**Background**

A manufacturer that runs its own machine shop and assembly lines wants robots to load machines and hand over parts beside its people, without fences. It needs a six-axis collaborative robot arm. Its own fitters will maintain and repair the arms. A separate controller, already chosen, holds the servo amplifiers and safety circuit. About 300 arms a year are needed.

**Goals**

- Carry 10 kg at a reach of 1300 mm, measured from the base axis to the wrist centre. The load's centre may lie 50 mm beyond the tool face.
- Turn at 100°/s or more at base and shoulder, and at 150°/s or more at the other axes.
- Swing at least 150° each way at the base, and turn the tool at least 300° each way.
- Return to a taught position within ±0.15 mm.
- Notice contact with a person anywhere along the arm and stop, in line with ISO 10218-1 and ISO/TS 15066.
- Hold its position when power fails.
- Let a fitter replace any motor without renewing the wiring of the whole arm.

**Constraints**

- Mass: 70 kg at most, so that a small hoist can place it.
- Stand: four M12 bolts on a 180 mm square. The foot may be 250 mm wide at most.
- Tool face: ISO 9409-1-31.5-4-M5.
- Supply: 200 V, 1000 W on average.
- Environment: coolant spray and dust, IP65, 5 to 40 °C.
- The arm's own cables may not run outside it, where they could snag.
- Gaps between links that close as the arm moves must stay at 25 mm or more, or be too narrow for a finger to enter.

The designer's answer:

**What the stretched arm asks of each joint**

The worst static case is the arm held out level. The load pulls with 98 N at 1.21 + 0.215 + 0.05 = 1.475 m from the shoulder axis, J2, which makes 145 N·m. I estimate the arm's own weight at a further 172 N·m, so J2 must hold about 317 N·m. The same sum gives about 134 N·m at the elbow, J3, and about 32 N·m at J4 and 31 N·m at J5. J1 carries no weight about its own axis, but it takes J2's torque as a tilting moment.

**Links side by side**

A fork round each joint would be stiff, but it stops the elbow from folding and forms pockets for hands. I hold every joint from one side instead. The upper arm stands on the robot's left. The forearm is cranked to the right and carries the wrist from there. With J4 at zero, the forearm passes the upper arm with more than 80 mm between them.

The lengths follow from the reach: 90 mm of shoulder offset, 610 mm of upper arm, and √(590² + 110²) = 600 mm from elbow to wrist make 1300 mm.

**Hollow joints, two kinds of motor**

The cables must stay inside, so they pass through the middle of the joints. Strain wave units with a hollow shaft and one crossed-roller bearing suit this: they have hardly any backlash and need no second support.

A housed servo motor on the joint's axis would block the bore. At J1 and J2 the motor therefore sits beside the axis and drives through a 26:52 belt into a 120:1 unit. At J5 an in-line motor would stick out at least 50 mm sideways, so it goes into the forearm's crank, 370 mm back, with a belt of its own. J3, J4 and J6 have no room beside the axis. They get frameless motors in turned cans, with hollow brakes and encoders behind.

| Joint | Motor | Needed, static | Rated | Peak |
|---|---|---|---|---|
| J1 | 600 W | – | 345 N·m | 738 N·m |
| J2 | 750 W | 317 | 382 | 738 |
| J3 | 500 W | 134 | 140 | 229 |
| J4 | 150 W | 32 | 36 | 107 |
| J5 | 100 W | 31 | 38 | 70 |
| J6 | 150 W | small | 36 | 70 |

The rating is motor torque × ratio × 0.75, or the reducer's limit if that is lower. At J4 this is 0.48 N·m × 100 × 0.75 = 36 N·m. The reducer sets the rated torque at J2 and J3. J2's peak is held to what the J1 bearing allows as a tilting moment.

**Feeling a touch**

Motor current is the simple measure of contact, but reducer friction hides a light touch. I put a steel disc between each reducer's output and the next link. Eight thin necks carry the link and resist tilt. Four thin webs shear under torque and carry strain gauges, wired so that tilt and side load cancel. The discs are 42CrMo4, turned and milled from quenched and tempered bar. An amplifier board sits on each disc.

**Castings that open where the fitter works**

The six links from base to wrist are hollow shells with bosses and seats for reducers or sensor discs. At 300 a year, sand casting in A356-T6 suits them: cores form the rooms, most of which a die-casting die could not release, and only seats, faces and holes are machined. Walls are mostly 4.5 to 6 mm, and thicker lands carry the screws.

The shoulder's neck and J2 barrel meet in a 45° mitre. That one opening gives access to both belt drives, where two separate hatches would leave a bridge in the way. The wrist repeats the idea.

The upper arm is an open tray, so that the harness can be laid in. An open section is soft in torsion, and with the arm upright J1 twists it. A cast cover closes the section, which then encloses about 9,000 mm². At J1's peak of 738 N·m the seam carries 738,000 / 18,000 = 41 N/mm, or about 4.6 kN for each pin at 112 mm pitch. Ten Ø8 coiled spring pins take this without play. Each shears at about 19 kN. The forearm cover works in the same way with four Ø4 pins. Some screw holes in both covers are tapped larger than their screws, so that jacking screws can lift the covers off.

The other five covers carry no structural load. They are injection moulded in PC-ABS, in their final colour.

**Small pieces round the drives**

Motor cans, end caps, and the input pulleys and motor saddles of J1 and J2 are turned from 6061, with the surfaces that must run true cut in one chucking. The saddles also lead motor heat into the shoulder casting. Motor plates are laser cut, with slots for belt tension. Tool flange and collar are stainless 303, as they meet coolant and tools.

**Keeping coolant out**

Each seam between links is 1.5 mm wide and has a rubber face seal. Foam gaskets lie under the covers. Stops round the screws set their squeeze from 1.5 to 1 mm, however hard the screws are tightened.

**One harness that comes apart**

Acetal tubes keep the cables off the fast input shafts. The fullest has a 14 mm bore and holds cables of 4.5, 4.5, 5 and 3 mm: 74.5 / 196 = 38% of its area, so they can twist freely. J6 turns a full turn each way, so only the sensor bus crosses it, through a slip ring.

Plug blocks in shoulder, upper arm and forearm part the harness, so a motor or link comes off without the whole harness. Power and signals enter by two sockets in a box behind the base, where they add to its depth but not to its width.

**Order of assembly and service**

The J1 and J2 reducers go into the shoulder, then each motor enters through the mitre with its plate and belt. The upper arm follows. The elbow comes as a unit with both its drives, then forearm, wrist and flange. The harness is laid in last, and the covers close on it. A groove across each seam takes a gauge pin, which finds the joint's zero again after a repair.

**Check against the brief**

- **10 kg at 1300 mm:** met for static torque at J2, J4 and J5, as the table shows, but not shown at J3. Its 140 N·m against 134 is a thin margin on an estimated weight. The weights beyond J3 must be worked out from the parts; if they come out higher, the elbow must grow, as the next reducer, Ø142, does not fit its Ø132 barrel. Long holds at full stretch are to be tested.
- **Speed:** the gearing allows 120°/s at J1 and J2 and 180°/s elsewhere. With 10 kg at full stretch the speeds asked are not shown. J2 then needs about 880 W from its 750 W motor while it lifts at 120°/s, and still 740 W at 100°/s. At 150°/s J3 needs 134 × 2.62 / 0.75 = 468 W from its 500 W motor, and J5 needs 31 × 2.62 / 0.75 = 108 W from its 100 W motor. All three motors' torque curves must be checked at about 4,030 rpm, and a motor that falls short replaced by a larger one, before the test. J1 needs 20 rpm × 121 × 2 = 4,840 rpm from its motor, under the 5,000 rpm limit.
- **Travel:** met, ±170° at the base (150° asked) and ±360° at the tool (300° asked). There are no hard stops, so the controller must keep these limits.
- **Repeatability:** to be tested. The sensor discs add some spring to each joint, whose share of the ±0.15 mm must be worked out.
- **Stopping on contact:** to be tested, the contact forces against ISO/TS 15066 and the stop function against ISO 10218-1. The J4 disc gives the least signal, about 0.2 mV/V, because its necks must also carry the forearm's bending.
- **25 mm gaps:** missed in some postures. With J4 rolled half over and the elbow folded fully back, the crank reaches 193 mm sideways, where the upper arm's inner face lies at about 178 mm, so the two would collide. The controller must bar these postures.
- **Holding without power:** every motor has a spring-applied brake. Holding torque is to be tested.
- **Motor replacement:** met by the sockets on the motors and by the plug blocks.
- **Mass:** met, 61 kg of the 70 kg allowed.
- **Stand and tool face:** met. The foot is 225 mm wide, under the 250 mm limit, and both hole patterns are as given.
- **Supply:** 200 V met. Average power is to be worked out over a work cycle and tested: J2's motor alone gives about 317 × 2.09 / 0.75 = 880 W while it lifts at full speed.
- **IP65 and 5 to 40 °C:** to be tested. So are the PC-ABS covers in the buyer's coolant; if it cracks them, they need another plastic.
- **Cables inside:** met, as the harness runs through the hollow joints and closed links.

The first forearm and wrist castings should be cut open, since their thick places may hold small voids.

design.py (build123d, millimetres) builds the pieces and their assembly, and ends with product, the parts list, where each made piece names the folder of its shop programs. Its other words: bodies: what moves as one, the first standing still; joins: how the copies of a body hold; joints: a tree, each at 0 in the pose drawn; couples: gears, screws, belts and cables; cables: drawn only; order: each copy with the way it comes from, and how far; show: about six seconds of the product at work; stands: false if it is held, hung or bolted down; mounted: what a wall, door or bench holds; carries: the load of its use; yearly: how many are made in a year; spec: the ratings, loads, sizes and flows of such a product; drives: what moves each axis; tools: tool points with their payload. Part 1 of 4:

FILE: design.py
"""Six-axis collaborative arm, 10 kg at 1300 mm. Each link is drawn in its own frame: x ahead, y to the left, z up."""

import math
from bisect import bisect
from collections import defaultdict
from dataclasses import dataclass
from functools import cache
from itertools import accumulate

from build123d import *


# ---- Axes ----
J2_OUT, J2_UP, UPPER_ARM, ELBOW_UP, FOREARM, HAND = 90, 317, 610, 110, 590, 215
BASE_FRONT = -90  # the way that the arm points at J1 = 0
POSE = (-54, -18.5, 9, 0, 99.5, 0)  # at zero the upper arm is upright, forearm and tool are level
RANGES = ((-170, 170), (-135, 165), (-227, 77), (-180, 180), (-170, 170), (-360, 360))
J1_SEAM, J2_SEAM, J3_SEAM, J4_SEAM, J5_SEAM, J6_SEAM = 203.5, 195, 128, 122, -154, 167  # end of the link that holds the reducer
SEAM = 1.5  # gap between two links, closed by a face seal
SEAL_SEAT, SEAL_PRESS = (2, 1.5), 0.2  # its recess round the reducer, wide and deep
SEAL_SQUEEZE, SEAL_BITE = 0.8, 0.3  # the free lip is so much higher than the gap; it is drawn bent, so far into the face
MARK_D, MARK_DEPTH, MARK_L = 4, 1.2, 6  # the zero mark on each side of a seam
GASKET, GASKET_SHEET = 1, 1.5  # closed-cell foam, squeezed by a third
STOP = {3: 6, 4: 8, 5: 10}  # across the stop round each cover screw, which sets that squeeze
DRAFT = 1.2
LEAD_IN = 0.5
PLAY = 0.03  # of a pilot in its H7 seat, off the shaft
RIM_PLAY = 0.12  # of the rims of sensor discs, motor cans and the tool flange
LARGEST_BORED, MILLED_PLAY = 100, 0.1  # wider seats are milled, and larger than the reducer by so much

# ---- Base ----
FOOT, FOOT_T, BOLT_SQUARE, BOLT_PAD, BOLT_PAD_T, ANCHOR, ANCHOR_L = 222, 10, 180, 42, 15, 12, 30
DATUM_W, DATUM_OUT = 76, 1.5
BASE_R, BASE_BAND, BASE_LOW_R, BASE_WALL = 89, 145, 96, (9, 6)  # the wall at the foot and at the J1 flange
BOX_W, BOX_H, BOX_BACK = 112, 88, 140
BOX_WALL, BOX_WINDOW, BOX_ROOM, PLATE_SIZE, PLATE_SCREWS, PLATE_UP, SHEET = 10, (84, 54), (94, 62), (104, 72), (92, 60), 49, 2
FLOOR_OPENING_R, FLOOR_R, FLOOR_SCREW_R, FLOOR_RECESS, FLOOR_LIP, FLUTE_R, DOWEL_X = 76, 92, 83, 6, 19, 7, 102
BASE_CLAMP_R, EARTH_BAR_AT, EARTH_BAR_UP, BASE_LUG = 66, 47, 85, (6.5, 14, 2)  # cast lugs: radius, height, set-back of the web
EARTH_BAR, EARTH_WAYS, EARTH_PITCH = 9, 10, 8  # square, terminals, their pitch
SHOULDER_SCREW = (6, 5)  # for the two plates: across its shoulder, length of its thread


@dataclass(frozen=True)
class Inlet:
    """A round fitting in the connector plate."""
    at: tuple  # across, up
    d: int
    depth: float  # behind the plate's face
    pins: tuple  # rings: radius, count, diameter


POWER_SOCKET = Inlet((-17.5, 0), 40, 20, ((0, 1, 2.4), (5, 6, 2.4), (10.2, 10, 1.6), (14.6, 14, 1.6)))
SIGNAL_SOCKET = Inlet((27, -14), 16, 20, ((1.6, 3, 1), (4, 9, 1)))
BATTERY = Inlet((26, 12.5), 20, 50, ())
INLET_OUT, INLET_FLAT, INLET_NUT, INLET_SEAL, EARTH_AT = 20, 1, 5, (1, 0.8), (8, -20)  # the flat seal: free, squeezed

# ---- Shoulder ----
BARREL_R, SHOULDER_REAR, SHOULDER_TAPER, NECK_BLEND = 89, -5, 104, 14
SHOULDER_WALL, SHOULDER_LAND, SHOULDER_LAND_T = 6, 17, 13
SHOULDER_LID_T, SHOULDER_SCREW_IN = 4, 10
BULGE_LOW, BULGE_HIGH, BULGE_END, BULGE_TOP, BULGE_R = (-60, 152), (-42, 148), -64, 403, 36
BULGE_FLANK, BULGE_LEAN, BULGE_FLANK_DRAFT = 134, 24, 10  # its front flank, on the mitre
BULGE_BLEND = 12  # into the flat rim
COVER_WALL, COVER_DRAFT, COVER_BOSS_WALL, COVER_SCREW_SEAT = 3.2, 2, 2, 4.5  # moulded covers

# ---- Upper arm: places along it are measured on the slanted face under its cover ----
ARM_SLANT, ARM_RIM, ARM_DEPTH = 6.75, 269, 46
ARM_HUB_R, ARM_WAIST = (90, 67.5), ((200, 73), (430, 65))
ARM_BACK = ((-0.2, 0.1), (0, 0.6), (0.2, 1.1), (0.4, 1.6), (0.58, 2.2), (0.74, 3), (0.87, 4.8), (0.96, 8.5), (1, 14))  # share of the depth, set-back from the edge
ARM_CROWN = ((-0.2, -0.9), (0, 0), (0.2, 1.6), (0.4, 5.3), (0.6, 12.5), (0.76, 22), (0.89, 33), (0.965, 44), (0.994, 52), (1, 58))  # share of the height, set-back
ARM_COVER_H = (35, 27)  # over J2, over J3
ARM_SCREW_R, ARM_SCREW_ROWS = (79, 58), ((57, 76), (114, 71), (227, 61.5), (338, 57), (450, 55), (562, 56))
ARM_SCREW_SEAT, ARM_BLANKS, ARM_PADS = 6.5, (62, 38), (25, 578)
ARM_WALL, ARM_COVER_WALL, ARM_BOSS_R, ARM_BOSS_H, ARM_RIB, ARM_RIB_H = 6, 4.5, 7.5, 17, 5, 13
ARM_COLUMN_R, BACK_FACE_W = 7, 3  # under the bosses round the hubs; the groove that faces a flange's back for the screw heads
ARM_RIB_NODES, ARM_CLIPS, ARM_CABLE_DEPTH, ARM_EARTH_AT = (95, 185, 275, 365, 455, 545), (185, 365, 500), 14, (335, 34)
ARM_PIN_ROWS, ARM_JACK_ROWS = [(u - 15, v - 1.5) for u, v in ARM_SCREW_ROWS[1:]], ARM_SCREW_ROWS[1::2]  # each pin shares a boss with a screw
PAD, PAD_HOLES = (44, 11), 32  # machined pad for a tie mount

# ---- Elbow ----
ELBOW_R, ROLL_R, ELBOW_SIDE, ELBOW_REAR, ELBOW_PADS, ELBOW_PAD_Y = 66, 52.5, -58, -58, (-2, -33), 55.5
ELBOW_ROWS = (  # y, radius about J3, then x, z and radius of the circle that the barrel is drawn out toward
    (-92, 61, 25, 64, 43.5), (-70, 62.7, 25.5, 65, 44), (-48, 64.8, 26, 65.5, 44.5), (-26, 67, 26.5, 66, 45), (-4, 68.9, 28, 68, 45.5), (18, 68.6, 25.5, 63, 45),
    (40, 68.1, 17, 44, 46), (62, 67.6, 8.5, 23, 50), (84, 67.1, 3, 8, 59), (106, 66.6, 1, 2.5, 64), (J3_SEAM, ELBOW_R, 0, 0, 64))
EGG_R, EGG_TIP, EGG_TIP_R, EGG_H, REAR_CAP_H = 63.5, (25.5, 65), 44, 12, 10
ELBOW_WALL, ELBOW_LAND, ELBOW_LAND_T = 5.5, 12, 10

# ---- Forearm ----
FOREARM_ROWS = (  # left edge x, y; right edge x, y; crest from the right edge; half height; fullness left and right (2 is round)
    (105, 52.5, 105, -52.5, 52.5, 52.5, 2, 2),
    (124, 52.5, 124, -52.5, 52.5, 52.5, 2, 2),
    (160, 52.5, 133, -56, 56, 52.5, 2.1, 2.05),
    (193, 50, 141, -66, 60, 52.5, 2.8, 2.1),
    (210, 22, 148, -80, 56, 52.5, 4.5, 2.2),
    (227, -20, 155, -100, 50, 52.5, 5, 2.2),
    (243, -55, 162, -130, 48, 52.5, 5, 2.3),
    (262, -78, 173, -170, 48, 52.5, 5, 2.5),
    (284, -94, 210, -193, 36, 52.5, 5, 2.9),
    (320, -112, 290, -195, 25, 52, 5, 3.2),
    (380, -128, 375, -195, 23, 50.5, 5, 3.2),
    (450, -140, 450, -195, 23, 48.8, 5, 3.2),
    (530, -153, 530, -195, 23, 47.2, 5, 3.2),
    (FOREARM - 15, -156, FOREARM - 15, -195, 23, 46.8, 5, 3.2),
    (FOREARM, -156, FOREARM, -195, 23, 46.8, 5, 3.2))
FOREARM_RIM, FOREARM_SCREW_SEAT = -178, 5
FOREARM_SCREW_ROWS = ((248, 43), (292, 43.5), (340, 43), (388, 42), (439, 40.5), (490, 39.5), (535, 38.5), (568, 38), (614, 30))
FOREARM_END_SCREWS = (187, 628)
HATCH_AT, HATCH_TURN, HATCH_END = 205, 22.5, -55  # the short cover on the crank
HATCH_SCREWS = ((46, 0), (27, 37), (27, -37), (-19, 41), (-19, -41), (-38, 0))
CRANK_PAD_AT, CRANK_PAD_AXES, CRANK_PAD_H, CRANK_MOUNTS = (249, -47), (18, 6.5), 32, 23  # one oval boss under both tie mounts
FOREARM_WALL, FOREARM_COVER_WALL, FOREARM_BOSS_R, FOREARM_CLIPS, FOREARM_CABLE_Y = 5, 3.5, 5.5, (370, 485), -164
FOREARM_OPENING, FOREARM_LAND_T = (45, 36), 8  # half the width inside the land, which tapers from x = 0 to J5
FOREARM_PIN_ROWS, FOREARM_JACK_ROWS = ((316, 43), (512, 39)), FOREARM_SCREW_ROWS[1::5]
TRACK_Z, TRACK_R, TRACK_END, TRACK_CORNER = -5.5, 31.5, 72, 8  # the milled floor under the J5 belt, in the joint's frame
GUARD_SCREW, GUARD_T, GUARD_FOOT, GUARD_GAP, GUARD_PLAY, GUARD_MOUTH = (66, 11), 2.5, (62, 17, 3), 2, 0.3, 15  # its foot: start, half width, thickness
LEDGE_Y, LEDGE_T, LEDGE_Z, LEDGE_SCREWS = -158, 11, 22, (9, 28)  # seat of the J5 motor plate

# ---- Wrist and tool flange ----
WRIST_R, WRIST_HEAD_R, WRIST_BLEND, WRIST_PAD_Y, WRIST_PAD_Z = 45.5, 53.5, 12, -82, 50
CAP_AXES, CAP_LIP, CAP_H, CAP_SCREW_IN, CAP_NOTCH = (75, 53), 3, 30, 7, 6.8
WRIST_WALL, WRIST_LAND, WRIST_LAND_T = 4.5, 11.5, 10
COLLAR_D, COLLAR_END, STEP_END = 90, 197, 206
STEP_D = 65
TOOL_D, TOOL_PCD, TOOL_M, TOOL_RECESS, TOOL_PIN = 40, 31.5, 5, (20, 4), 5  # ISO 9409-1-31.5-4-M5, holes
FLANGE_FOOT, FLANGE_ROOM, COLLAR_SEAT = 4, (58, 200), 2
CORD, CORD_CHAMFER = 1.5, 2.1  # the O-ring between collar and flange

# ---- Screws ----
PITCH = {3: 0.5, 4: 0.7, 5: 0.8, 6: 1, 7: 1, 12: 1.75}
CLEAR = {3: 3.4, 4: 4.5, 5: 5.5, 6: 6.6, 12: 13.5}
CAP_HEAD = {3: (5.5, 2.5), 4: (7, 3), 5: (8.5, 4), 6: (10, 5), 12: (18, 10)}  # across, key
BUTTON_HEAD = {3: (5.7, 1.65, 2), 4: (7.6, 2.2, 2.5), 5: (9.5, 2.75, 3)}  # across, high, key
WASHER = {4: (4.3, 9, 0.8), 5: (5.3, 10, 1), 12: (13, 24, 2.5)}
SEALING_WASHER = (4.2, 8, 1)  # DIN 7603 A
POSTS = {3: (5.5, 5, 3, 4), 4: (7, 25, 6, 10)}  # hexagon spacer bolts: across, length, stud, tapped depth
COUNTERBORE = {3: 6.5, 4: 9, 5: 11, 6: 11}
DOWEL_L = {3: 8, 4: 12, 6: 20}
TOOTHED_WASHER = (4.3, 8, 0.5)  # DIN 6798 A, pressed flat
SHEAR_PIN = {4: (12, 6, 0.7), 8: (20, 10, 1.5)}  # coiled spring pins, ISO 8750, in drilled H12 holes: length, depth in the link, wall
JACK = {3: 4, 5: 7}  # the jacking thread whose core lets a cover screw pass


# ---- Drives. A joint's own frame has z = 0 on the back of the reducer's flange, and z toward its output ----
@dataclass(frozen=True)
class Size:
    """A hollow strain wave unit with its crossed-roller bearing, and the torque sensor disc on it."""
    number: int
    ratio: int
    d: float  # flange
    flange: float
    pcd: float  # bolt circle of the flange, and of the disc's rim
    m: int  # all of its screws
    case_screws: int
    out_d: float
    length: float  # to the output face
    out_pcd: float
    out_screws: int
    pilot: float
    pilot_h: float
    back_d: float
    shaft: float
    bore: float
    grams: int
    disc_t: float
    hub_r: float  # where the spokes begin
    spoke: float  # their length
    neck: float  # width of the eight that carry the link
    web: float  # thickness of the four that carry a gauge
    rim_screws: int
    tube: tuple  # guard tube: bore, outside
    rim_pairs: float = 0  # degrees between the two of a pair, where the rim screws stand in pairs


S17 = Size(17, 100, 80, 23, 74, 3, 12, 64, 31, 54, 16, 45, 4, 56, 25, 19, 1000, 9, 30, 4, 0.8, 0.6, 12, (14, 17))
S20 = Size(20, 100, 90, 25, 84, 3, 12, 72, 34, 62, 16, 50, 4, 56, 30, 21, 1380, 10, 34, 5, 1.4, 0.6, 12, (14, 17), 16)  # the driver passes between the bosses of the forearm's hatch
S25 = Size(25, 160, 110, 26, 102, 4, 12, 88, 38, 77, 16, 60, 5, 86, 38, 29, 2100, 12, 42, 5, 1, 0.8, 8, (24, 27))
S40 = Size(40, 120, 170, 38, 158, 6, 12, 140, 55, 122, 16, 100, 7, 142, 59, 46, 7700, 18, 66, 8, 1.6, 0.8, 8, (24, 27))
BACK_H, BACK_T, INPUT_END, SOCKET_MOUTH, HUB_END = 5, 6, -14, -6, -17
SET_SCREW_Z, SET_SCREW_ANGLES, END_SCREWS, PULLEY_WEB = -10.5, (0, 120, 240), (52, 6, 4), 5  # on the input shaft; in its end: circle, count, thread
SPOKES, WEB_W, DISC_STEP, DISC_OVER, GAUGE_ANGLES = 12, 5, 1, 1, (45, 135, 225, 315)
TUBE_SEAT, TUBE_PRESS, TUBE_PLAY, TUBE_FLANGE_R, TUBE_LENGTHS = (0.5, 5), 0.08, 0.3, 15.5, {"short": 59, "middle": 134, "wide": 118, "long": 167}
TUBE_NECK, TUBE_PROUD, TUBE_MOUTH = 27, 0.5, {14: 5, 24: 1.2}  # the neck that lines the board's bore; the radius of its mouth, by the tube's bore
BOARD_D, BOARD_BORE, BOARD_T, BOARD_SCREW_R, BOARD_UP, BOARD_PAD_R = 56, TUBE_NECK + 0.4, 1.6, 19.5, POSTS[3][1], 25
BOARD_SOCKET, BOARD_PLUG_R, BOARD_CABLE_UP, TIE_AT, TIE_HOLE, TIE_BAND = (22.3, 4.85), 18.6, 2.1, (16.8, 7.4), 3, (2.5, 1)  # a socket each way


@dataclass(frozen=True)
class Servo:
    """A housed AC servo motor with brake and absolute encoder."""
    watts: int
    frame: float
    length: float
    pilot: float
    pcd: float
    m: int
    flange: float
    shaft: float
    shaft_l: float
    key: tuple  # DIN 6885 A: square, length, depth in the shaft
    encoder_d: float
    grams: int


M100 = Servo(100, 40, 97, 30, 46, 4, 5, 8, 20, (3, 10, 1.8), 36, 730)
M600 = Servo(600, 60, 128, 50, 70, 5, 7, 14, 25, (5, 14, 3), 52, 1900)
M750 = Servo(750, 80, 128, 70, 90, 5, 7, 19, 25, (6, 14, 3.5), 60, 2900)
SERVO_BRAKE, SERVO_ENCODER, SERVO_SOCKET, PLUGS_APART = 30, 22, 8, 10


@dataclass(frozen=True)
class Belt:
    """A 5GT belt stage from a servo motor to the reducer's hollow input shaft."""
    motor: Servo
    large: int
    small: int
    length: int
    width: float
    middle: float  # z of the belt
    plate: tuple  # z of the motor's face, thickness
    twist: float  # of the motor on its plate

    @property
    def centres(self):
        b = self.length - BELT_PITCH * (self.large + self.small) / 2
        return (b + math.sqrt(b * b - 2 * (BELT_PITCH * (self.large - self.small) / math.pi) ** 2)) / 4


BELT_PITCH, BELT_CORD, BELT_T, BELT_ROOM, PLATE_SLOT = 5, 0.57, 1.7, 4, 4
GROOVE_R, GROOVE_DEPTH, GROOVE_FLANK, TOOTH_R = 1.55, 2.25, 8, 0.45
SADDLE_R, SADDLE_FLATS, SADDLE_PLAY, SADDLE_GRIP, SADDLE_WAY = 71, 122, 0.5, 11, 32  # the flats clear the shoulder cover; at J1 its bore runs so far, past the land
SADDLE_SCREWS, SADDLE_TAPS = (60, (90, 180, 270)), ((49, 41), (52, -41), (-42, 35), (-42, -35))  # radius, angles; where screw and washer pass both motors
SHELF_Y, SHELF_CLAMPS = 60, 50  # the harness's line on the J1 motor plate, and its clamps on each side of the coupler
B1 = Belt(M600, 52, 26, 375, 12, -29, (-45, 8), -90)
B2 = Belt(M750, 52, 26, 375, 12, -29, (-45, 8), -106)
B5 = Belt(M100, 32, 20, 870, 9, -13, (0, 5), 0)


@dataclass(frozen=True)
class Frameless:
    """A frameless servo motor in a can behind the reducer, with a hollow brake and encoder."""
    watts: int
    stator: tuple  # outside, bore, front z, back z
    turns: tuple  # the end turns within that length: outside, bore, height
    magnet_bore: float
    can: tuple  # outside, flange thickness, back z
    bearing: tuple  # bore, outside, width, back z
    tail: float  # the rotor shaft under brake and encoder
    bore: float
    brake: float
    encoder: float
    pcd: float
    m: int
    lead_r: float
    grams: tuple  # stator, rotor, brake, encoder

    @property
    def stack(self):
        """Back and front z of the laminations."""
        return self.stator[3] + self.turns[2], self.stator[2] - self.turns[2]


F50 = Frameless(150, (50, 38, -20, -42), (44, 39, 4), 30, (62, 4, -55), (25, 37, 7, -52), 24, 19, 14, 9, 52, 3, 22.4, (115, 35, 190, 45))
F85 = Frameless(500, (85, 59, -22, -54), (78, 60, 4.5), 46, (92, 5, -73), (35, 47, 7, -66), 34, 29, 21, 11, 74, 4, 37, (520, 130, 620, 110))
TAIL_FLAT, LEAD_HOLE, BEARING_FLOAT, SPIGOT, HUB_WALL, RUNNING_GAP, CODE_COLLAR = 0.7, 4.5, 0.3, 2, 2.5, 0.5, 6.5
WINDING_GAP = (1.5, 2)  # round the end turns, and behind them
CAN_EARTH_IN, CAN_EARTH_RUN, CAN_NOTCH, EARTH_CORE_OUT = 3.5, 19.5, (10, 5), 3.9  # the earth screw from the can's rim and from the lead slot; its notch, wide and deep; the core beside the stator lead
END_CAP_T, END_CAP_CLIP_X, MODULE_SOCKET = 11, 31, (9, 20, 18)  # the socket: deep, wide, high
SLIP_RING, SLIP_RING_EARS, SLIP_RING_SHAFT = (22, 23), (40, 1.5), (7.8, 8)  # across, long; ears apart, thick; shaft, length of its drive bush
SLIP_RING_SQUEEZE = 0.5  # the rubber bush is so much larger than the guard tube's bore


@dataclass(frozen=True)
class Coupler:
    """A block of keyed, latching plugs that parts the harness, so that a belt, a board or a link comes off alone."""
    at: float  # along its link
    size: tuple
    m: int
    ears: float
    amps: int  # of a motor's contacts
    plugs: tuple  # cable, across, up, wide, high
    straight: float = 10  # of a cable behind its plug


ARM_COUPLER = Coupler(275, (44, 62, 28), 4, 74, 13, (("J3", 22.5, 8, 10, 14), ("J4", -22.5, 8, 10, 14), ("J5", 7.5, 8, 10, 14), ("J6", -7.5, 8, 10, 14), ("encoders", 8, 23, 10, 8), ("sensors", -8, 23, 8, 8)))
FOREARM_COUPLER = Coupler(428, (30, 34, 12), 3, 50, 5, (("J6", 11, 6, 10, 8), ("sensors", 0, 6, 8, 8), ("encoders", -11, 6, 10, 8)))
SHOULDER_COUPLER = Coupler(80, (36, 36, 25), 4, 46, 13, (("J3", -10, 18, 10, 10), ("J4", 10, 18, 10, 10), ("J5", 0, 6, 10, 10), ("J6", -11, 6, 10, 10), ("encoders", 11, 6, 10, 8), ("sensors", 0, 18, 8, 8)), 7)
COUPLER_Y, PLUG_L = -152, 9
BASE_BUNDLE, ARM_BUNDLE, FOREARM_BUNDLE = 20, 16, 10  # the harness, where clips and clamps hold it
CLIP_ARM = {BASE_BUNDLE: 17, ARM_BUNDLE: 15, FOREARM_BUNDLE: 11}  # from its middle to the clip's screw


def side(y, x=0, z=0):
    """A plane across the arm's hinges, looking to the left: its x is the link's z, its y the link's x."""
    return Plane((x, y, z), x_dir=(0, 0, 1), z_dir=(0, 1, 0))


def ahead(x, y=0, z=0):
    """A plane across a roll axis, looking toward the tool."""
    return Plane((x, y, z), x_dir=(0, 1, 0), z_dir=(1, 0, 0))


def polar(r, angle):
    return r * math.cos(math.radians(angle)), r * math.sin(math.radians(angle))


def circle(r, count, start=None):
    """Points of a bolt circle, by default astride the x axis."""
    return [polar(r, (180 / count if start is None else start) + k * 360 / count) for k in range(count)]


def both(rows):
    return [(u, s * v) for u, v in rows for s in (1, -1)]


def rim_points(s):
    """The screws that hold a link on the rim of its sensor disc."""
    if not s.rim_pairs:
        return circle(s.pcd / 2, s.rim_screws)
    return [polar(s.pcd / 2, (2 * k + 1) * 360 / s.rim_screws + half) for k in range(s.rim_screws // 2) for half in (-s.rim_pairs / 2, s.rim_pairs / 2)]


def looking_down(z, y=0):
    return Plane((0, y, z), x_dir=(1, 0, 0), z_dir=(0, 0, -1))


@dataclass(frozen=True, eq=False)
class Joint:
    name: str
    size: Size
    motor: object
    holder: str  # the link that holds reducer and motor
    seat: Plane  # the joint's frame in that link
    driven: str  # the link that is bolted to the sensor disc
    out: Plane  # the joint's frame in that one
    sink: float  # depth of the seat in the holder
    ring: float  # thickness of the tapped ring behind the seat
    flange: float  # thickness of the driven link's flange
    barrel: float  # radius at the seam
    mark: tuple  # the side of the holder that the zero mark is on
    tube: str
    screws: tuple  # lengths: reducer, hub, rim

    @property
    def seat_z(self):
        return -self.motor.can[1] if isinstance(self.motor, Frameless) else 0

    @property
    def seat_d(self):
        return self.size.d + MILLED_PLAY * (self.size.d > LARGEST_BORED)

    @property
    def seal_d(self):
        return self.size.d + 2 * SEAL_SEAT[0]

    @property
    def end_z(self):
        return self.seat_z + self.sink

    @property
    def rim_z(self):
        return self.size.length + self.size.disc_t

    @property
    def ring_bore(self):
        return self.motor.can[0] + 2 if isinstance(self.motor, Frameless) else self.size.back_d + 1


SINKS = (14, 34, 27, 25, 4, 24)
DOWN = Plane((0, 0, J1_SEAM + SINKS[0]), x_dir=(1, 0, 0), z_dir=(0, 0, -1))
Y2, Y3, X4, Y5, X6 = J2_SEAM - SINKS[1], J3_SEAM - SINKS[2] + F85.can[1], J4_SEAM - SINKS[3] + F50.can[1], J5_SEAM - SINKS[4], J6_SEAM - SINKS[5] + F50.can[1]
J2_MOTOR_UP = 16  # the J2 motor lies behind its axis, so many degrees above level
J1 = Joint("J1", S40, B1, "shoulder", DOWN, "base", DOWN, SINKS[0], 15, 12, BASE_R, (-1, 0, 0), "wide", (50, 30, 25))
J2 = Joint("J2", S40, B2, "shoulder", Plane((J2_OUT, Y2, J2_UP), x_dir=Vector(-1, 0, 0).rotate(Axis.Y, J2_MOTOR_UP), z_dir=(0, 1, 0)), "upper arm", side(Y2), SINKS[1], 15, 12, BARREL_R, (0, 0, -1), "wide", (50, 30, 25))
J3 = Joint("J3", S25, F85, "elbow", side(Y3), "upper arm", side(Y3, 0, UPPER_ARM), SINKS[2], 10, 10, ELBOW_R, (-1, 0, 0), "long", (40, 20, 20))
J4 = Joint("J4", S20, F50, "elbow", ahead(X4, 0, ELBOW_UP), "forearm", ahead(X4), SINKS[3], 7, 8, ROLL_R, (0, -1, 0), "middle", (35, 16, 16))
J5 = Joint("J5", S17, B5, "forearm", Plane((FOREARM, Y5, 0), x_dir=(-1, 0, 0), z_dir=(0, 1, 0)), "wrist", side(Y5), SINKS[4], 7, 7, WRIST_R, (1, 0, 0), "short", (28, 14, 14))
J6 = Joint("J6", S17, F50, "wrist", ahead(X6), "flange", ahead(X6), SINKS[5], 8, FLANGE_FOOT + COLLAR_SEAT, COLLAR_D / 2, (0, -1, 0), "middle", (35, 14, 12))
JOINTS = (J1, J2, J3, J4, J5, J6)

# ---- The faces that the covers lie on, looking outward ----
BOX_FACE = Plane((0, BOX_BACK, PLATE_UP), x_dir=(-1, 0, 0), z_dir=(0, 1, 0))
FLOOR_FACE = Plane((0, 0, FLOOR_RECESS), x_dir=(1, 0, 0), z_dir=(0, 0, -1))
SHOULDER_FACE = Plane((0, 0, J2_UP), x_dir=(1, 0, 0), z_dir=(0, -1, 1))
ARM_FACE = Plane((0, ARM_RIM, 0), x_dir=Vector(0, 0, 1).rotate(Axis.X, ARM_SLANT), z_dir=Vector(0, 1, 0).rotate(Axis.X, ARM_SLANT))
EGG_FACE = Plane((0, ELBOW_SIDE, 0), x_dir=(1, 0, 0), z_dir=(0, -1, 0))
REAR_FACE = Plane((ELBOW_REAR, 0, ELBOW_UP), x_dir=(0, -1, 0), z_dir=(-1, 0, 0))
FOREARM_FACE = Plane((0, FOREARM_RIM, 0), x_dir=(1, 0, 0), z_dir=(0, -1, 0))
HATCH_FACE = Plane((HATCH_AT, 0, 0), x_dir=(*polar(1, HATCH_TURN + 90), 0), z_dir=(*polar(1, HATCH_TURN), 0))
WRIST_FACE = Plane((0, 0, 0), x_dir=(1, 1, 0), z_dir=(-1, 1, 0))
ARM_SPAN = UPPER_ARM / math.cos(math.radians(ARM_SLANT))
SLOPE = math.tan(math.radians(DRAFT))
BIG = 1000  # reaches past any piece
FLIP = Rot(180, 0, 0)


# ---- Features ----
@dataclass(frozen=True, eq=False)
class Holes:
    """Holes that go down from a plane. kind: "clear", "flat", "blind", "reamed", "tapped" (blind) or "through" (tapped through)."""
    plane: Plane
    points: list
    d: float
    depth: float
    kind: str = "clear"

    @property
    def pitch(self):
        return PITCH.get(self.d, 0)

    @property
    def core(self):
        """Diameter of the drill."""
        return round(self.d - {"tapped": self.pitch, "through": self.pitch, "reamed": 0.1 if self.d < 5 else 0.2}.get(self.kind, 0), 2)

    @property
    def drilled(self):
        """Depth of the full diameter of the drill."""
        return self.depth + {"tapped": 3 * self.pitch, "reamed": 1}.get(self.kind, 0)

    def places(self, up=0):
        return [self.plane.location * Pos(*p, up) for p in self.points]


def spun(profile, plane=Plane.XY):
    """A solid of revolution from (radius, z) corners."""
    return plane * Solid.revolve(Face(Wire.make_polygon([(r, 0, z) for r, z in profile])), 360, Axis.Z)


def rod(plane, r, z0, z1, r1=None):
    return Solid.make_cone(r, r1, z1 - z0, plane.offset(z0)) if r1 else Solid.make_cylinder(r, z1 - z0, plane.offset(z0))


def slab(plane, x, y, z):
    return plane * Solid.make_box(x[1] - x[0], y[1] - y[0], z[1] - z[0], Plane((x[0], y[0], z[0])))


def turn(profile):
    """Revolves (radius, z) corners about z, into the piece that is being built."""
    with BuildSketch(Plane.XZ) as section:
        Polygon(*profile, align=None)
    revolve(section.sketch, Axis.Z)


def ring(bore, outside, z0, z1, edge=0):
    """The section of a ring, its outer edges broken by edge."""
    r = outside / 2
    return [(bore / 2, z0), *([(r - edge, z0), (r, z0 + edge), (r, z1 - edge), (r - edge, z1)] if edge else [(r, z0), (r, z1)]), (bore / 2, z1)]


def cut(*solids):
    add(list(solids), mode=Mode.SUBTRACT)


def drill(*groups):
    for h in groups:
        profile = [(0, 0), (h.d / 2, 0), (h.d / 2, -h.depth), (0, -h.depth)]
        if h.kind in ("tapped", "reamed", "blind"):
            r = h.core / 2
            profile[3:] = [*[(r, -h.depth), (r, -h.drilled)] * (h.kind != "blind"), (0, -h.drilled - r * math.tan(math.radians(20)))]
        cut(*(place * spun(profile) for place in h.places()))


def egg(a, ra, b, rb):
    """The outline round two circles: two arcs and their tangents."""
    a, b = Vector(a), Vector(b)
    way = (b - a).normalized()
    lean = math.degrees(math.acos((ra - rb) / (b - a).length))
    left, right = way.rotate(Axis.Z, lean), way.rotate(Axis.Z, -lean)
    return Wire([Edge.make_three_point_arc(a + left * ra, a - way * ra, a + right * ra), Edge.make_line(a + right * ra, b + right * rb),
                 Edge.make_three_point_arc(b + right * rb, b + way * rb, b + left * rb), Edge.make_line(b + left * rb, a + left * ra)])


def smooth(rows, count):
    """More rows, on curves that pass through the given ones and never overshoot them."""
    steps = [(math.dist(a[:2], b[:2]) + math.dist(a[2:4], b[2:4])) ** 0.6 for a, b in zip(rows, rows[1:])]
    rates = [[(v - u) / h for u, v in zip(a, b)] for a, b, h in zip(rows, rows[1:], steps)]
    slopes = [rates[0], *([2 * p * q / (p + q) if p * q > 0 else 0 for p, q in zip(a, b)] for a, b in zip(rates, rates[1:])), rates[-1]]
    out = []
    for i in range(count):
        s, k = i * sum(steps) / (count - 1), 0
        while k < len(steps) - 1 and s > steps[k]:
            s, k = s - steps[k], k + 1
        t, h = s / steps[k], steps[k]
        out.append([(1 + 2 * t) * (1 - t) ** 2 * a + t * (1 - t) ** 2 * h * p + t * t * (3 - 2 * t) * b + t * t * (t - 1) * h * q for a, b, p, q in zip(rows[k], rows[k + 1], slopes[k], slopes[k + 1])])
    return out


def pad(plane, size, depth, slope=0.1):
    """A drafted pad with round ends that stands up to the plane."""
    half, r = (size[0] - size[1]) / 2, size[1] / 2
    return Solid.make_loft([plane.offset(-h) * egg((-half, 0), r + h * slope, (half, 0), r + h * slope) for h in (0, depth)], ruled=True)


def seat_face(j):
    return j.seat.offset(j.end_z)


def socket_face(j):
    return Plane(j.out.location * Pos(0, 0, j.end_z + SEAM) * FLIP)


def zero_mark(j, driven=False):
    """Half of a groove across the seam: at the joint's zero a gauge pin lies in both halves. At J1, J3, J4 and J6"""
    face = socket_face(j) if driven else seat_face(j)
    outward = Vector(j.mark).rotate(Axis.Z, BASE_FRONT * (driven and j is J1))
    at = face.to_local_coords(face.origin + outward * (j.barrel + MARK_D / 2 - MARK_DEPTH))
    return Holes(face, [(at.X, at.Y)], MARK_D, MARK_L, "flat")


def seat_profile(j):
    """The seat of a reducer, the recess for the seal at its mouth, and the bore of the ring behind it."""
    r, bore, back, seal, floor = j.seat_d / 2, j.ring_bore / 2, j.seat_z - j.ring - 0.5, j.seal_d / 2, j.end_z - SEAL_SEAT[1]
    return [(0, back), (bore, back), (bore, j.seat_z), (r, j.seat_z), (r, floor - LEAD_IN), (r + LEAD_IN, floor), (seal, floor), (seal, j.end_z), (0, j.end_z)]


def socket_profile(j):
    """The pilot bore for a sensor disc, and the opening in the flange that its rim is bolted to."""
    r, hole, mouth, back = (j.size.d + DISC_OVER) / 2, j.size.hub_r + j.size.spoke, j.end_z + SEAM, j.rim_z + j.flange + 0.5
    return [(0, mouth), (r + LEAD_IN, mouth), (r, mouth + LEAD_IN), (r, j.rim_z), (hole, j.rim_z), (hole, back), (0, back)]


def seat_holes(j):
    depth = (j.ring - 1, "tapped") if j is J1 else (j.ring + 0.2, "through")  # two of J1 end under the cover's land
    return Holes(j.seat.offset(j.seat_z), circle(j.size.pcd / 2, j.size.case_screws), j.size.m, *depth)


def socket_holes(j):
    """The rim screws, and the dowel that clocks the link."""
    face, s = Plane(j.out.location * Pos(0, 0, j.rim_z) * FLIP), j.size
    return [Holes(face, rim_points(s), CLEAR[s.m], j.flange + 0.2), Holes(face, [(s.pcd / 2, 0)], s.m, min(s.m + 1, j.flange - 3), "reamed")]


def seat_for(j):
    cut(spun(seat_profile(j), j.seat))
    drill(seat_holes(j), zero_mark(j))


def socket_for(j):
    cut(spun(socket_profile(j), j.out))
    drill(*socket_holes(j), zero_mark(j, driven=True))


def heads_r(j):
    """How far the back of a driven link's flange is faced for the heads of the rim screws."""
    return (j.size.pcd + CAP_HEAD[j.size.m][0]) / 2 + 0.3


def seat_metal(j, r):
    """What stays solid round a reducer's seat."""
    return rod(j.seat, r, j.seat_z - j.ring, j.end_z + 60)


def socket_metal(j, r):
    return rod(j.out, r, j.end_z - 60, j.rim_z + j.flange)


def screw_down(face, points, m, seat):
    """A cover's screw holes, and their counterbores from the seat outward."""
    return [Holes(face.offset(seat), points, CLEAR[m], seat), Holes(face.offset(seat + 40), points, COUNTERBORE[m], 40, "flat")]


def shear_holes(face, rows, d):
    """For the pins that take the shear between a link and its cast cover: the holes in the link, and in the cover.
    A coiled pin sits in both without play, and gives by as much as the two patterns differ."""
    length, deep, _ = SHEAR_PIN[d]
    return Holes(face, both(rows), d, deep, "blind"), Holes(Plane(face.location * Pos(0, 0, GASKET) * FLIP), both(rows), d, length - deep - GASKET + 0.5, "blind")


def jack_holes(face, rows, m, seat):
    """Screw holes beside those pins are tapped larger. A jacking screw there bears on the link's face, round its tapped hole, and lifts the cover off the pins."""
    return Holes(face.offset(seat), both(rows), JACK[m], seat, "through")


def stops(holes):
    """One stands under the cover round each screw, and reaches through the gasket to the link."""
    return [place * rod(Plane.XY, STOP[holes.d] / 2, 0, GASKET + 0.5) for place in holes.places()]


def moulding(outside, room, holes):
    """A cover of even wall, with a boss round each sunk screw."""
    hole, head, seat, top = CLEAR[holes.d] / 2, COUNTERBORE[holes.d] / 2, COVER_SCREW_SEAT, 40
    pin = spun([(0, -1), (hole, -1), (hole, GASKET), (hole + seat * SLOPE, seat), (head, seat), (head + (top - seat) * SLOPE, top), (0, top)])
    with BuildPart() as cover:
        add(outside)
        cut(room.cut(*(place * rod(Plane.XY, head + COVER_BOSS_WALL, -2, top, head + COVER_BOSS_WALL + top * SLOPE) for place in holes.places())))
        add(stops(holes))
        cut(*(place * pin for place in holes.places()))
    return cover.part


def stop_holes(holes, stop=0):
    return Holes(Plane.XY.offset(GASKET_SHEET), holes.points, (stop or STOP[holes.d]) + 0.2, GASKET_SHEET)


def gasket(cover, holes):
    """Cut from sheet to the underside of its cover."""
    under = holes.plane.offset(GASKET)
    with BuildPart() as sheet:
        extrude([under.to_local_coords(f) for f in cover.faces().filter_by(GeomType.PLANE) if max(abs(under.to_local_coords(Vector(v)).Z) for v in f.vertices()) < 0.01], amount=GASKET_SHEET, dir=(0, 0, 1))
        drill(stop_holes(holes))
    return sheet.part


# ---- Base ----
BASE_TOP = J1_SEAM - SEAM
ANCHOR_HOLES = Holes(Plane.XY.offset(BOLT_PAD_T), both([(BOLT_SQUARE / 2, BOLT_SQUARE / 2), (-BOLT_SQUARE / 2, BOLT_SQUARE / 2)]), CLEAR[ANCHOR], BOLT_PAD_T)
FOOT_DOWELS = Holes(Plane((0, 0, 0), x_dir=(1, 0, 0), z_dir=(0, 0, -1)), [(DOWEL_X, 0), (-DOWEL_X, 0)], 8, 5, "reamed")
FLOOR_HOLES = Holes(FLOOR_FACE, circle(FLOOR_SCREW_R, 4), 4, 8, "tapped")
BOX_HOLES = Holes(BOX_FACE, both([(s * PLATE_SCREWS[0] / 2, PLATE_SCREWS[1] / 2) for s in (1, -1)]), 4, 6.5, "tapped")
BASE_EARTH = Holes(socket_holes(J1)[0].plane, [(0, J1.size.pcd / 2)], 4, J1.flange + 0.2, "through")
BASE_CLAMP_HOLE, EARTH_BAR_HOLES = BASE_LUG_HOLES = [Holes(looking_down(z), points, 4, 9.5, "tapped") for z, points in (
    (PLATE_UP + BASE_BUNDLE / 2 + 1, [(0, BASE_CLAMP_R)]), (EARTH_BAR_UP, [(s * EARTH_BAR_AT, -EARTH_BAR_AT) for s in (1, -1)]))]


@cache
def base_skin():
    with BuildPart() as skin:
        with BuildSketch():
            RectangleRounded(FOOT, FOOT, 8)
        extrude(amount=FOOT_T, taper=2)
        turn([(0, 0), (BASE_LOW_R, 0), (BASE_R + (BASE_TOP - BASE_BAND) * SLOPE, BASE_BAND), (BASE_R, BASE_TOP), (0, BASE_TOP)])
        fillet(skin.edges().filter_by(GeomType.CIRCLE).filter_by(lambda e: e.radius > BASE_R and abs(e.center().Z - FOOT_T) < 0.1), 5)
        with BuildSketch():
            with Locations((0, (BOX_BACK + 20) / 2)):
                RectangleRounded(BOX_W + 4, BOX_BACK + 20, 5)
        extrude(amount=BOX_H, taper=DRAFT)
        fillet(skin.edges().filter_by(Axis.Y).filter_by(lambda e: abs(e.center().Z - BOX_H) < 0.1), 3)
        with BuildSketch():
            with Locations(*ANCHOR_HOLES.points):
                RectangleRounded(BOLT_PAD - 2, BOLT_PAD - 2, 7)
        extrude(amount=BOLT_PAD_T, taper=5)
    return skin.part


@cache
def base_room():
    flange = DOWN.origin.Z - J1.rim_z - J1.flange
    with BuildPart() as room:
        turn([(0, -1), (FLOOR_OPENING_R, -1), (FLOOR_OPENING_R, FLOOR_LIP), (BASE_LOW_R - BASE_WALL[0], FLOOR_LIP + 6), (BASE_R + 2 - BASE_WALL[1], flange), (0, flange)])
        with BuildSketch(Plane.XY.offset(-1)):  # the driver's way to the J1 screws and the earth screw
            with Locations(*((p.position.X, p.position.Y) for h in (socket_holes(J1)[0], BASE_EARTH) for p in h.places())):
                Circle(FLUTE_R)
        extrude(amount=FLOOR_LIP + 8)
        with BuildSketch(BOX_FACE.offset(-BOX_WALL)):
            RectangleRounded(*BOX_ROOM, 8)
        extrude(amount=-(BOX_BACK - BOX_WALL - 50))
        r, high, back = BASE_LUG
        for at in (p.position for h in BASE_LUG_HOLES for p in h.places()):
            lug = Plane(at, x_dir=(at.X, at.Y, 0), z_dir=(0, 0, 1))
            cut(rod(lug, r, 0, high), slab(lug, (0, 40), (1 - r, r - 1), (back, high)))
    return room.part


def make_base():
    with BuildPart() as base:
        add(base_skin())
        split(bisect_by=BOX_FACE, keep=Keep.BOTTOM)
        for angle in (0, 180, 270):  # bright datum edges
            add(Rot(0, 0, angle) * slab(Plane.XY, (FOOT / 2 - 3, FOOT / 2 + DATUM_OUT), (-DATUM_W / 2, DATUM_W / 2), (0, FOOT_T - 1)))
        cut(base_room(), rod(Plane.XY, FLOOR_R, 0, FLOOR_RECESS))
        with BuildSketch(BOX_FACE):
            RectangleRounded(*BOX_WINDOW, 8)
        extrude(amount=-BOX_WALL - 1, mode=Mode.SUBTRACT)
        socket_for(J1)
        drill(ANCHOR_HOLES, FOOT_DOWELS, FLOOR_HOLES, BOX_HOLES, BASE_EARTH, *BASE_LUG_HOLES)
    return base.part


def make_floor_plate():
    with BuildPart() as plate:
        with BuildSketch():
            Circle(FLOOR_R - 0.5)
            with Locations(*FLOOR_HOLES.points):
                Circle(SHOULDER_SCREW[0] / 2 + 0.2, mode=Mode.SUBTRACT)
        extrude(amount=SHEET)
    return plate.part


def make_floor_gasket():
    with BuildPart() as sheet:
        with BuildSketch():
            Circle(FLOOR_R - 0.5)
            Circle(FLOOR_OPENING_R, mode=Mode.SUBTRACT)
        extrude(amount=GASKET_SHEET)
        drill(stop_holes(FLOOR_HOLES, SHOULDER_SCREW[0]))
    return sheet.part


def make_connector_plate():
    with BuildPart() as plate:
        with BuildSketch():
            RectangleRounded(*PLATE_SIZE, 4)
            for points, d in ((BOX_HOLES.points, SHOULDER_SCREW[0] + 0.4), ([EARTH_AT], CLEAR[4])):
                with Locations(*points):
                    Circle(d / 2, mode=Mode.SUBTRACT)
        extrude(amount=SHEET)
        for inlet in (POWER_SOCKET, SIGNAL_SOCKET, BATTERY):
            cut(Pos(*inlet.at) * rod(Plane.XY, inlet.d / 2 + 0.2, 0, SHEET).split(Plane.ZX.offset(inlet.d / 2 - INLET_FLAT + 0.2), Keep.BOTTOM))
    return plate.part


def make_connector_gasket():
    with BuildPart() as sheet:
        with BuildSketch():
            RectangleRounded(*PLATE_SIZE, 4)
            RectangleRounded(*BOX_WINDOW, 8, mode=Mode.SUBTRACT)
        extrude(amount=GASKET_SHEET)
        drill(stop_holes(BOX_HOLES, SHOULDER_SCREW[0]))
    return sheet.part


# ---- Shoulder: the neck and the J2 barrel meet in a mitre, which the cover closes ----
def mitre_outline(inset):
    a, b = BARREL_R - inset, BARREL_R * math.sqrt(2) - inset
    with BuildSketch() as outline:
        with Locations((SHOULDER_REAR, 0), (J2_OUT, 0)):
            Ellipse(a, b)
        with Locations(((SHOULDER_REAR + J2_OUT) / 2, 0)):
            Rectangle(J2_OUT - SHOULDER_REAR, 2 * b)
    return outline.sketch


SHOULDER_HOLES = Holes(SHOULDER_FACE, [(x + s * (BARREL_R - SHOULDER_SCREW_IN) * c, (BARREL_R * math.sqrt(2) - SHOULDER_SCREW_IN) * n)
                                       for x, s, angles in ((SHOULDER_REAR, -1, (-55, 0, 55)), (J2_OUT, 1, (-55, 0, 55)), ((SHOULDER_REAR + J2_OUT) / 2, 1, (-90, 90)))
                                       for c, n in (polar(1, a) for a in angles)], 4, 7, "tapped")


@cache
def shoulder_skin(wall=0):
    r, start = BARREL_R - wall, SHOULDER_TAPER - 0.7 * wall
    with BuildPart() as skin:
        with BuildSketch(side(start, 0, J2_UP)):
            add(Face(egg((0, SHOULDER_REAR), r, (0, J2_OUT), r)))
        extrude(amount=-(start + BARREL_R + 45))
        add(rod(Plane.XY, BASE_R - wall - 30 * SLOPE, J1_SEAM - 30, J2_UP, BASE_R - wall + (J2_UP - J1_SEAM) * SLOPE))
        fillet([e for e in skin.edges(Select.NEW) if e.center().Z < J2_UP - 5], NECK_BLEND + wall)
        rear = lambda t: SHOULDER_REAR + (J2_OUT - 0.5 - SHOULDER_REAR) * t * t * (3 - 2 * t)
        add(Solid.make_loft([side(start + k / 8 * (J2_SEAM - SHOULDER_TAPER), 0, J2_UP) * egg((0, rear(k / 8)), r, (0, J2_OUT), r) for k in range(9)]))
    return skin.part


@cache
def shoulder_room():
    with BuildPart() as room:
        add(shoulder_skin(SHOULDER_WALL))
        split(bisect_by=SHOULDER_FACE.offset(-SHOULDER_LAND_T), keep=Keep.BOTTOM)
        cut(seat_metal(J1, 120), seat_metal(J2, 200))
        extrude(SHOULDER_FACE.offset(1) * mitre_outline(SHOULDER_LAND), amount=-SHOULDER_LAND_T - 1)
    return room.part


def make_shoulder():
    with BuildPart() as shoulder:
        add(shoulder_skin())
        split(bisect_by=SHOULDER_FACE, keep=Keep.BOTTOM)
        split(bisect_by=Plane.XY.offset(J1_SEAM), keep=Keep.TOP)
        cut(shoulder_room())
        seat_for(J1)
        cut(rod(J1.seat, J1.ring_bore / 2, -SADDLE_WAY, 0))
        seat_for(J2)
        drill(SHOULDER_HOLES)
    return shoulder.part


def bulge(wall=0):
    """The hood over the two motors."""
    low, top = J2_UP - 130, BULGE_TOP - wall
    with BuildPart() as hood:
        with BuildSketch(Plane.XZ.offset(-BULGE_END - wall)):
            Polygon((BULGE_LOW[0] + wall, low), (BULGE_LOW[1] - wall, low), (BULGE_HIGH[1] - wall, top), (BULGE_HIGH[0] + wall, top), align=None)
        extrude(amount=-200)
        split(bisect_by=Plane(SHOULDER_FACE.location * Pos(BULGE_FLANK, 0) * Rot(0, 0, -BULGE_LEAN) * Rot(0, 90 - BULGE_FLANK_DRAFT, 0)).offset(-wall), keep=Keep.BOTTOM)
        fillet(hood.edges(), BULGE_R - wall)
        root = SHOULDER_FACE.offset(GASKET + (0 if wall else SHOULDER_LID_T))
        split(bisect_by=root, keep=Keep.TOP)
        extrude(root * mitre_outline(-20), amount=-2)
        fillet([e for e in hood.edges() if abs(root.to_local_coords(e.center()).Z) < 0.01 and e.distance_to(root * mitre_outline(-20).wire()) > 1], BULGE_BLEND + wall)
    return hood.part


def over_mitre(inset):
    """The drafted outline that the hood stays within."""
    return Solid.make_loft([SHOULDER_FACE.offset(GASKET + h) * mitre_outline(inset + h * SLOPE).wire() for h in (-GASKET, 120)], ruled=True)


@cache
def make_shoulder_cover():
    """At the top in front the hood runs out into the rim, and the screw there is sunk in it."""
    under = SHOULDER_FACE.offset(GASKET)
    with BuildPart() as outside:
        add(bulge())
        extrude(under * mitre_outline(-20), amount=SHOULDER_LID_T - 2)
        add(over_mitre(0.5), mode=Mode.INTERSECT)
        foot = outside.faces().sort_by(Axis(under.origin, under.z_dir))[0]
        fillet([e for f in outside.faces() if f.distance_to(foot) < 0.01 for e in f.edges() if e.distance_to(foot) > 1], SHOULDER_LID_T - 1)
    return moulding(outside.part, bulge(COVER_WALL) & over_mitre(0.5 + SHOULDER_LID_T), SHOULDER_HOLES)


# ---- Upper arm: a ribbed tray that slants inward from the J2 hub to the J3 hub ----
ARM_HOLES = Holes(ARM_FACE, [*(polar(ARM_SCREW_R[0], a) for a in (90, 135, 180, 225, 270)), *both(ARM_SCREW_ROWS),
                             *((ARM_SPAN + u, v) for u, v in (polar(ARM_SCREW_R[1], a) for a in (-88, -37, 37, 88)))], 5, 11, "tapped")
ARM_PINS, ARM_COVER_PINS = shear_holes(ARM_FACE, ARM_PIN_ROWS, 8)
ARM_JACKS = jack_holes(ARM_FACE, ARM_JACK_ROWS, ARM_HOLES.d, ARM_SCREW_SEAT)
ARM_DECK = ARM_FACE.offset(-ARM_CABLE_DEPTH - 1)  # the tops of the bosses for clips, coupler and earth

ARM_CLIP_HOLES, ARM_COUPLER_HOLES, ARM_EARTH = ARM_DECK_HOLES = [Holes(ARM_DECK, points, 4, 9, "tapped") for points in (
    [(u, CLIP_ARM[ARM_BUNDLE]) for u in ARM_CLIPS], both([(ARM_COUPLER.at, ARM_COUPLER.ears / 2)]), [ARM_EARTH_AT])]


def arm_outline(inset=0):
    r2, r3 = (r - inset for r in ARM_HUB_R)
    a, b = Vector(*polar(r2, 86.5)), Vector(ARM_SPAN, 0) + Vector(*polar(r3, 91.5))
    flank, ways = [a, *(Vector(u, v - inset) for u, v in ARM_WAIST), b], [Vector(*polar(1, -3.5)), Vector(*polar(1, 1.5))]
    flip = lambda p: Vector(p.X, -p.Y)
    return Wire([Edge.make_three_point_arc(flip(a), (-r2, 0), a), Edge.make_spline(flank, ways), Edge.make_three_point_arc(b, (ARM_SPAN + r3, 0), flip(b)),
                 Edge.make_spline([flip(p) for p in flank[::-1]], [-flip(w) for w in ways[::-1]])])


def tray(wall=0):
    """The arm between its hubs, reaching a little past the cover's face."""
    with BuildPart() as body:
        add(Solid.make_loft([ARM_FACE.offset(-share * (ARM_DEPTH - wall)) * arm_outline(inset + wall) for share, inset in ARM_BACK]))
        add(slab(Plane.XY, (-BIG, BIG), (0, BIG), (8, UPPER_ARM - 8)), mode=Mode.INTERSECT)
    return body.part


def arm_bosses(r, z0, z1, flare=0):
    """One round each cover screw; it is drawn out to an oval where a shear pin stands beside the screw."""
    pins = dict(zip(both(ARM_SCREW_ROWS[1:]), ARM_PINS.points))
    oval = lambda p: Solid.make_loft([ARM_FACE.offset(z) * egg(pins[p], r + more, p, r + more) for z, more in ((z0, 0), (z1, flare))], ruled=True)
    return [oval(p) if p in pins else place * rod(Plane.XY, r, z0, z1, flare and r + flare) for p, place in zip(ARM_HOLES.points, ARM_HOLES.places())]


@cache
def arm_skin():
    with BuildPart() as skin:
        add(tray())
        for j, r in zip((J2, J3), ARM_HUB_R):
            add(rod(j.out, r - 1, j.end_z + SEAM, j.end_z + SEAM + 100, r - 1 + 100 * SLOPE))
    return skin.part


@cache
def arm_room():
    floor = ARM_WALL - ARM_DEPTH
    with BuildPart() as room:
        add(tray(ARM_WALL))
        for j, r in zip((J2, J3), ARM_HUB_R):
            cut(socket_metal(j, r + 1))
            add(rod(j.out, r - 5, j.rim_z + j.flange, j.end_z + SEAM + 100))
        cut(*arm_bosses(ARM_BOSS_R, -ARM_BOSS_H, 40))
        hub_bosses = [place for p, place in zip(ARM_HOLES.points, ARM_HOLES.places()) if p not in both(ARM_SCREW_ROWS)]
        cut(*(place * rod(Plane.XY, ARM_COLUMN_R, -ARM_DEPTH, 0) for place in hub_bosses))  # these run down to the flanges, which feed them as the casting freezes
        for k, (a, b) in enumerate(zip(ARM_RIB_NODES, ARM_RIB_NODES[1:])):  # a zigzag of ribs
            way = Vector(b - a, (-1) ** k * 2 * ARM_WAIST[1][1])
            cut(ARM_FACE * slab(Plane(((a + b) / 2, 0, 0), x_dir=way, z_dir=(0, 0, 1)), (-100, 100), (-ARM_RIB / 2, ARM_RIB / 2), (floor - 1, floor + ARM_RIB_H)))
        cut(*(place * rod(Plane.XY, 7, floor + ARM_CABLE_DEPTH, 0, 5) for h in ARM_DECK_HOLES for place in h.places()))
    return room.part


def make_upper_arm():
    with BuildPart() as arm:
        add(arm_skin())
        split(bisect_by=ARM_FACE, keep=Keep.BOTTOM)
        cut(arm_room())
        for j in (J2, J3):
            socket_for(j)
            cut(rod(j.out.offset(j.rim_z + j.flange), heads_r(j), 0, BACK_FACE_W))
        drill(ARM_HOLES, ARM_PINS, *ARM_DECK_HOLES)
    return arm.part


crown_height = lambda u: GASKET + ARM_COVER_H[0] + (ARM_COVER_H[1] - ARM_COVER_H[0]) * u / ARM_SPAN
ARM_PAD_HOLES = [Holes(ARM_FACE.offset(round(crown_height(u) + 1)), both([(u, PAD_HOLES / 2)]), 4, 7, "tapped") for u in ARM_PADS]
ARM_BLANK_HOLES = Holes(ARM_FACE.offset(round(crown_height(ARM_BLANKS[0]) - 5)), both([ARM_BLANKS]), 5, 7, "tapped")  # for a user's bracket


def crown(wall=0):
    """The cover's outside, or with wall the room in it; both reach a little below its underside."""
    rows = []
    for share, inset in ARM_CROWN:
        h2, h3 = (share * (h - wall) for h in ARM_COVER_H)
        rows.append(ARM_FACE * (Pos(0, 0, GASKET + h2) * Rot(0, math.degrees(math.atan((h2 - h3) / ARM_SPAN)), 0) * arm_outline(inset + wall)))
    return Solid.make_loft(rows)


@cache
def arm_cover_skin():
    with BuildPart() as skin:
        add(crown())
        for u, holes in zip(ARM_PADS, ARM_PAD_HOLES):
            add(pad(Plane(holes.plane.location * Pos(u, 0) * Rot(0, 0, 90)), PAD, 6))
    return skin.part


@cache
def arm_cover_room():
    with BuildPart() as room:
        add(crown(ARM_COVER_WALL))
        cut(*arm_bosses(8.5, -10, 30, 1.5))
        cut(*(place * rod(Plane.XY, h.d + 2, -14, 6, h.d + 4) for h in (*ARM_PAD_HOLES, ARM_BLANK_HOLES) for place in h.places()))
    return room.part


@cache
def make_arm_cover():
    with BuildPart() as cover:
        add(arm_cover_skin())
        split(bisect_by=ARM_FACE.offset(GASKET), keep=Keep.TOP)
        cut(arm_cover_room())
        add(stops(ARM_HOLES))
        drill(*screw_down(ARM_FACE, ARM_HOLES.points, 5, ARM_SCREW_SEAT), ARM_JACKS, ARM_COVER_PINS, *ARM_PAD_HOLES, ARM_BLANK_HOLES)
        drill(Holes(ARM_BLANK_HOLES.plane.offset(10), ARM_BLANK_HOLES.points, COUNTERBORE[5], 10, "flat"))
    return cover.part


# ---- Elbow: the J3 barrel, drawn out to an egg on the right, blends into the J4 barrel above it ----
def egg_outline(inset=0):
    return egg((0, 0), EGG_R - inset, EGG_TIP, EGG_TIP_R - inset)


EGG_LEAN = math.degrees(math.atan2(EGG_TIP[1], EGG_TIP[0]))
EGG_HOLES = Holes(EGG_FACE, [*(polar(EGG_R - 6.5, EGG_LEAN + a) for a in (80, 145, 215, 280)),
                             *(tuple(Vector(EGG_TIP) + Vector(*polar(EGG_TIP_R - 6.5, EGG_LEAN + a)))[:2] for a in (-74, 0, 74))], 3, 6.5, "tapped")
REAR_HOLES = Holes(REAR_FACE, circle(ROLL_R - 5, 4), 3, 6.5, "tapped")
ELBOW_PAD_HOLES = Holes(side(ELBOW_PAD_Y, 0, ELBOW_UP), [(s * PAD_HOLES / 2, x) for x in ELBOW_PADS for s in (1, -1)], 4, 6, "tapped")


def blend(a, b, joint, radius, count=32):
    """The ring that a ball leaves as it rolls round the joint of two faces; radius depends on the place."""
    rings = []
    for p in (joint @ (k / count) for k in range(count)):
        r, na, nb = radius(p), a.normal_at(p), b.normal_at(p)
        ball, root = p + (na + nb) * r, p - (na + nb).normalized() * 11
        for _ in range(5):
            ua, ub = (ball - f.closest_points(ball)[0] for f in (a, b))
            na, nb, ea, eb = ua.normalized(), ub.normalized(), r - ua.length, r - ub.length
            ball += (na * (ea - eb * na.dot(nb)) + nb * (eb - ea * na.dot(nb))) / (1 - na.dot(nb) ** 2)
        rings.append([*(ball - (na * (1 - k / 5) + nb * k / 5).normalized() * (r + 0.25) for k in range(6)), root])
    *arc, root = [Wire([Edge.make_spline(list(points), periodic=True, parameters=list(range(count + 1)))]) for points in zip(*rings)]
    return Solid(Shell([*Shell.make_loft(arc).faces(), *Shell.make_loft([arc[-1], root, arc[0]], ruled=True).faces()])).fix()


def elbow_sections(wall, count=40, steps=20):
    """Egg-shaped sections of the J3 barrel. Each is a weighted mean of its neighbouring rows, so that the skin has no ripples."""
    angles = [200 + k * 360 / count for k in range(count)]
    width = lambda a, big, x, z, r: max(big, sum(p * q for p, q in zip((z, x), polar(1, a))) + r) - wall
    rows = [[y, *(min(width(a + t, *shape) / math.cos(math.radians(t)) for t in range(-60, 61)) for a in angles)] for y, *shape in ELBOW_ROWS]
    rows = [[2 * a - b for a, b in zip(*rows[:2])], *rows, [2 * b - a for a, b in zip(*rows[-2:])]]
    weight = lambda t: (max(2 - abs(t), 0) ** 3 - 4 * max(1 - abs(t), 0) ** 3) / 6
    for i in range(steps + 1):
        y, *radii = (sum(weight(1 + i * (len(rows) - 3) / steps - k) * v for k, v in enumerate(column)) for column in zip(*rows))
        yield side(y) * Wire([Edge.make_spline([polar(r, a) for r, a in zip(radii, angles)], periodic=True, parameters=list(range(count + 1)))])


@cache
def elbow_skin(wall=0):
    lower = Solid.make_loft(list(elbow_sections(wall)))
    upper = rod(Plane((0, 0, ELBOW_UP), x_dir=(0, 0, 1), z_dir=(1, 0, 0)), ROLL_R + 1.8 - wall, -100, J4_SEAM, ROLL_R - wall)
    with BuildPart() as skin:
        add(lower)
        add(upper)
        if not wall:
            faces = [s.faces().sort_by(SortBy.AREA)[-1] for s in (lower, upper)]
            add(blend(*faces, Wire(faces[0].intersect(faces[1]).edges()), lambda p: (13 + 7 * math.tanh((p.X + 25) / 25)) * (1 + 0.4 * math.tanh(p.Y / 35))))
            for x in ELBOW_PADS:
                add(pad(side(ELBOW_PAD_Y, x, ELBOW_UP), (PAD[0], PAD[1] - 1), 10))
    return skin.part


@cache
def elbow_room():
    with BuildPart() as room:
        add(elbow_skin(ELBOW_WALL))
        split(bisect_by=EGG_FACE.offset(-ELBOW_LAND_T), keep=Keep.BOTTOM)
        cut(rod(REAR_FACE, ROLL_R + 1, -ELBOW_LAND_T, 60), seat_metal(J3, 80), seat_metal(J4, 55))
        extrude(EGG_FACE.offset(1) * Face(egg_outline(ELBOW_LAND)), amount=-ELBOW_LAND_T - 2)
        add(rod(REAR_FACE, ROLL_R - ELBOW_LAND + 1, -ELBOW_LAND_T - 1, 1))
    return room.part


def make_elbow():
    with BuildPart() as elbow:
        add(elbow_skin())
        split(bisect_by=EGG_FACE, keep=Keep.BOTTOM)
        cut(rod(REAR_FACE, ROLL_R + 12, 0, 60))
        cut(elbow_room())
        seat_for(J3)
        seat_for(J4)
        drill(EGG_HOLES, REAR_HOLES, ELBOW_PAD_HOLES)
    return elbow.part


def dish(face, outline, height, wall=0):
    """A shallow cover with a round edge, or with wall the room in it."""
    with BuildPart() as body:
        extrude(face.offset(0 if wall else GASKET) * Face(outline(wall)), amount=height + (GASKET - wall if wall else 0), taper=COVER_DRAFT)
        fillet(body.faces().sort_by(Axis(face.origin, face.z_dir))[-1].edges(), height - 2 - wall)
    return body.part


@cache
def make_elbow_cover():
    return moulding(*(dish(EGG_FACE, egg_outline, EGG_H, wall) for wall in (0, COVER_WALL)), EGG_HOLES)


@cache
def make_rear_cap():
    return moulding(*(dish(REAR_FACE, lambda inset: Wire.make_circle(ROLL_R + 1.3 - inset), REAR_CAP_H, wall) for wall in (0, COVER_WALL)), REAR_HOLES)


# ---- Forearm: round at J4, cranked to the right, then a flat beam out to J5 ----
FOREARM_HOLES = Holes(FOREARM_FACE, [*both(FOREARM_SCREW_ROWS), *((x, 0) for x in FOREARM_END_SCREWS)], 3, 6.5, "tapped")
FOREARM_PINS, FOREARM_COVER_PINS = shear_holes(FOREARM_FACE, FOREARM_PIN_ROWS, 4)
FOREARM_JACKS = jack_holes(FOREARM_FACE, FOREARM_JACK_ROWS, FOREARM_HOLES.d, FOREARM_SCREW_SEAT)
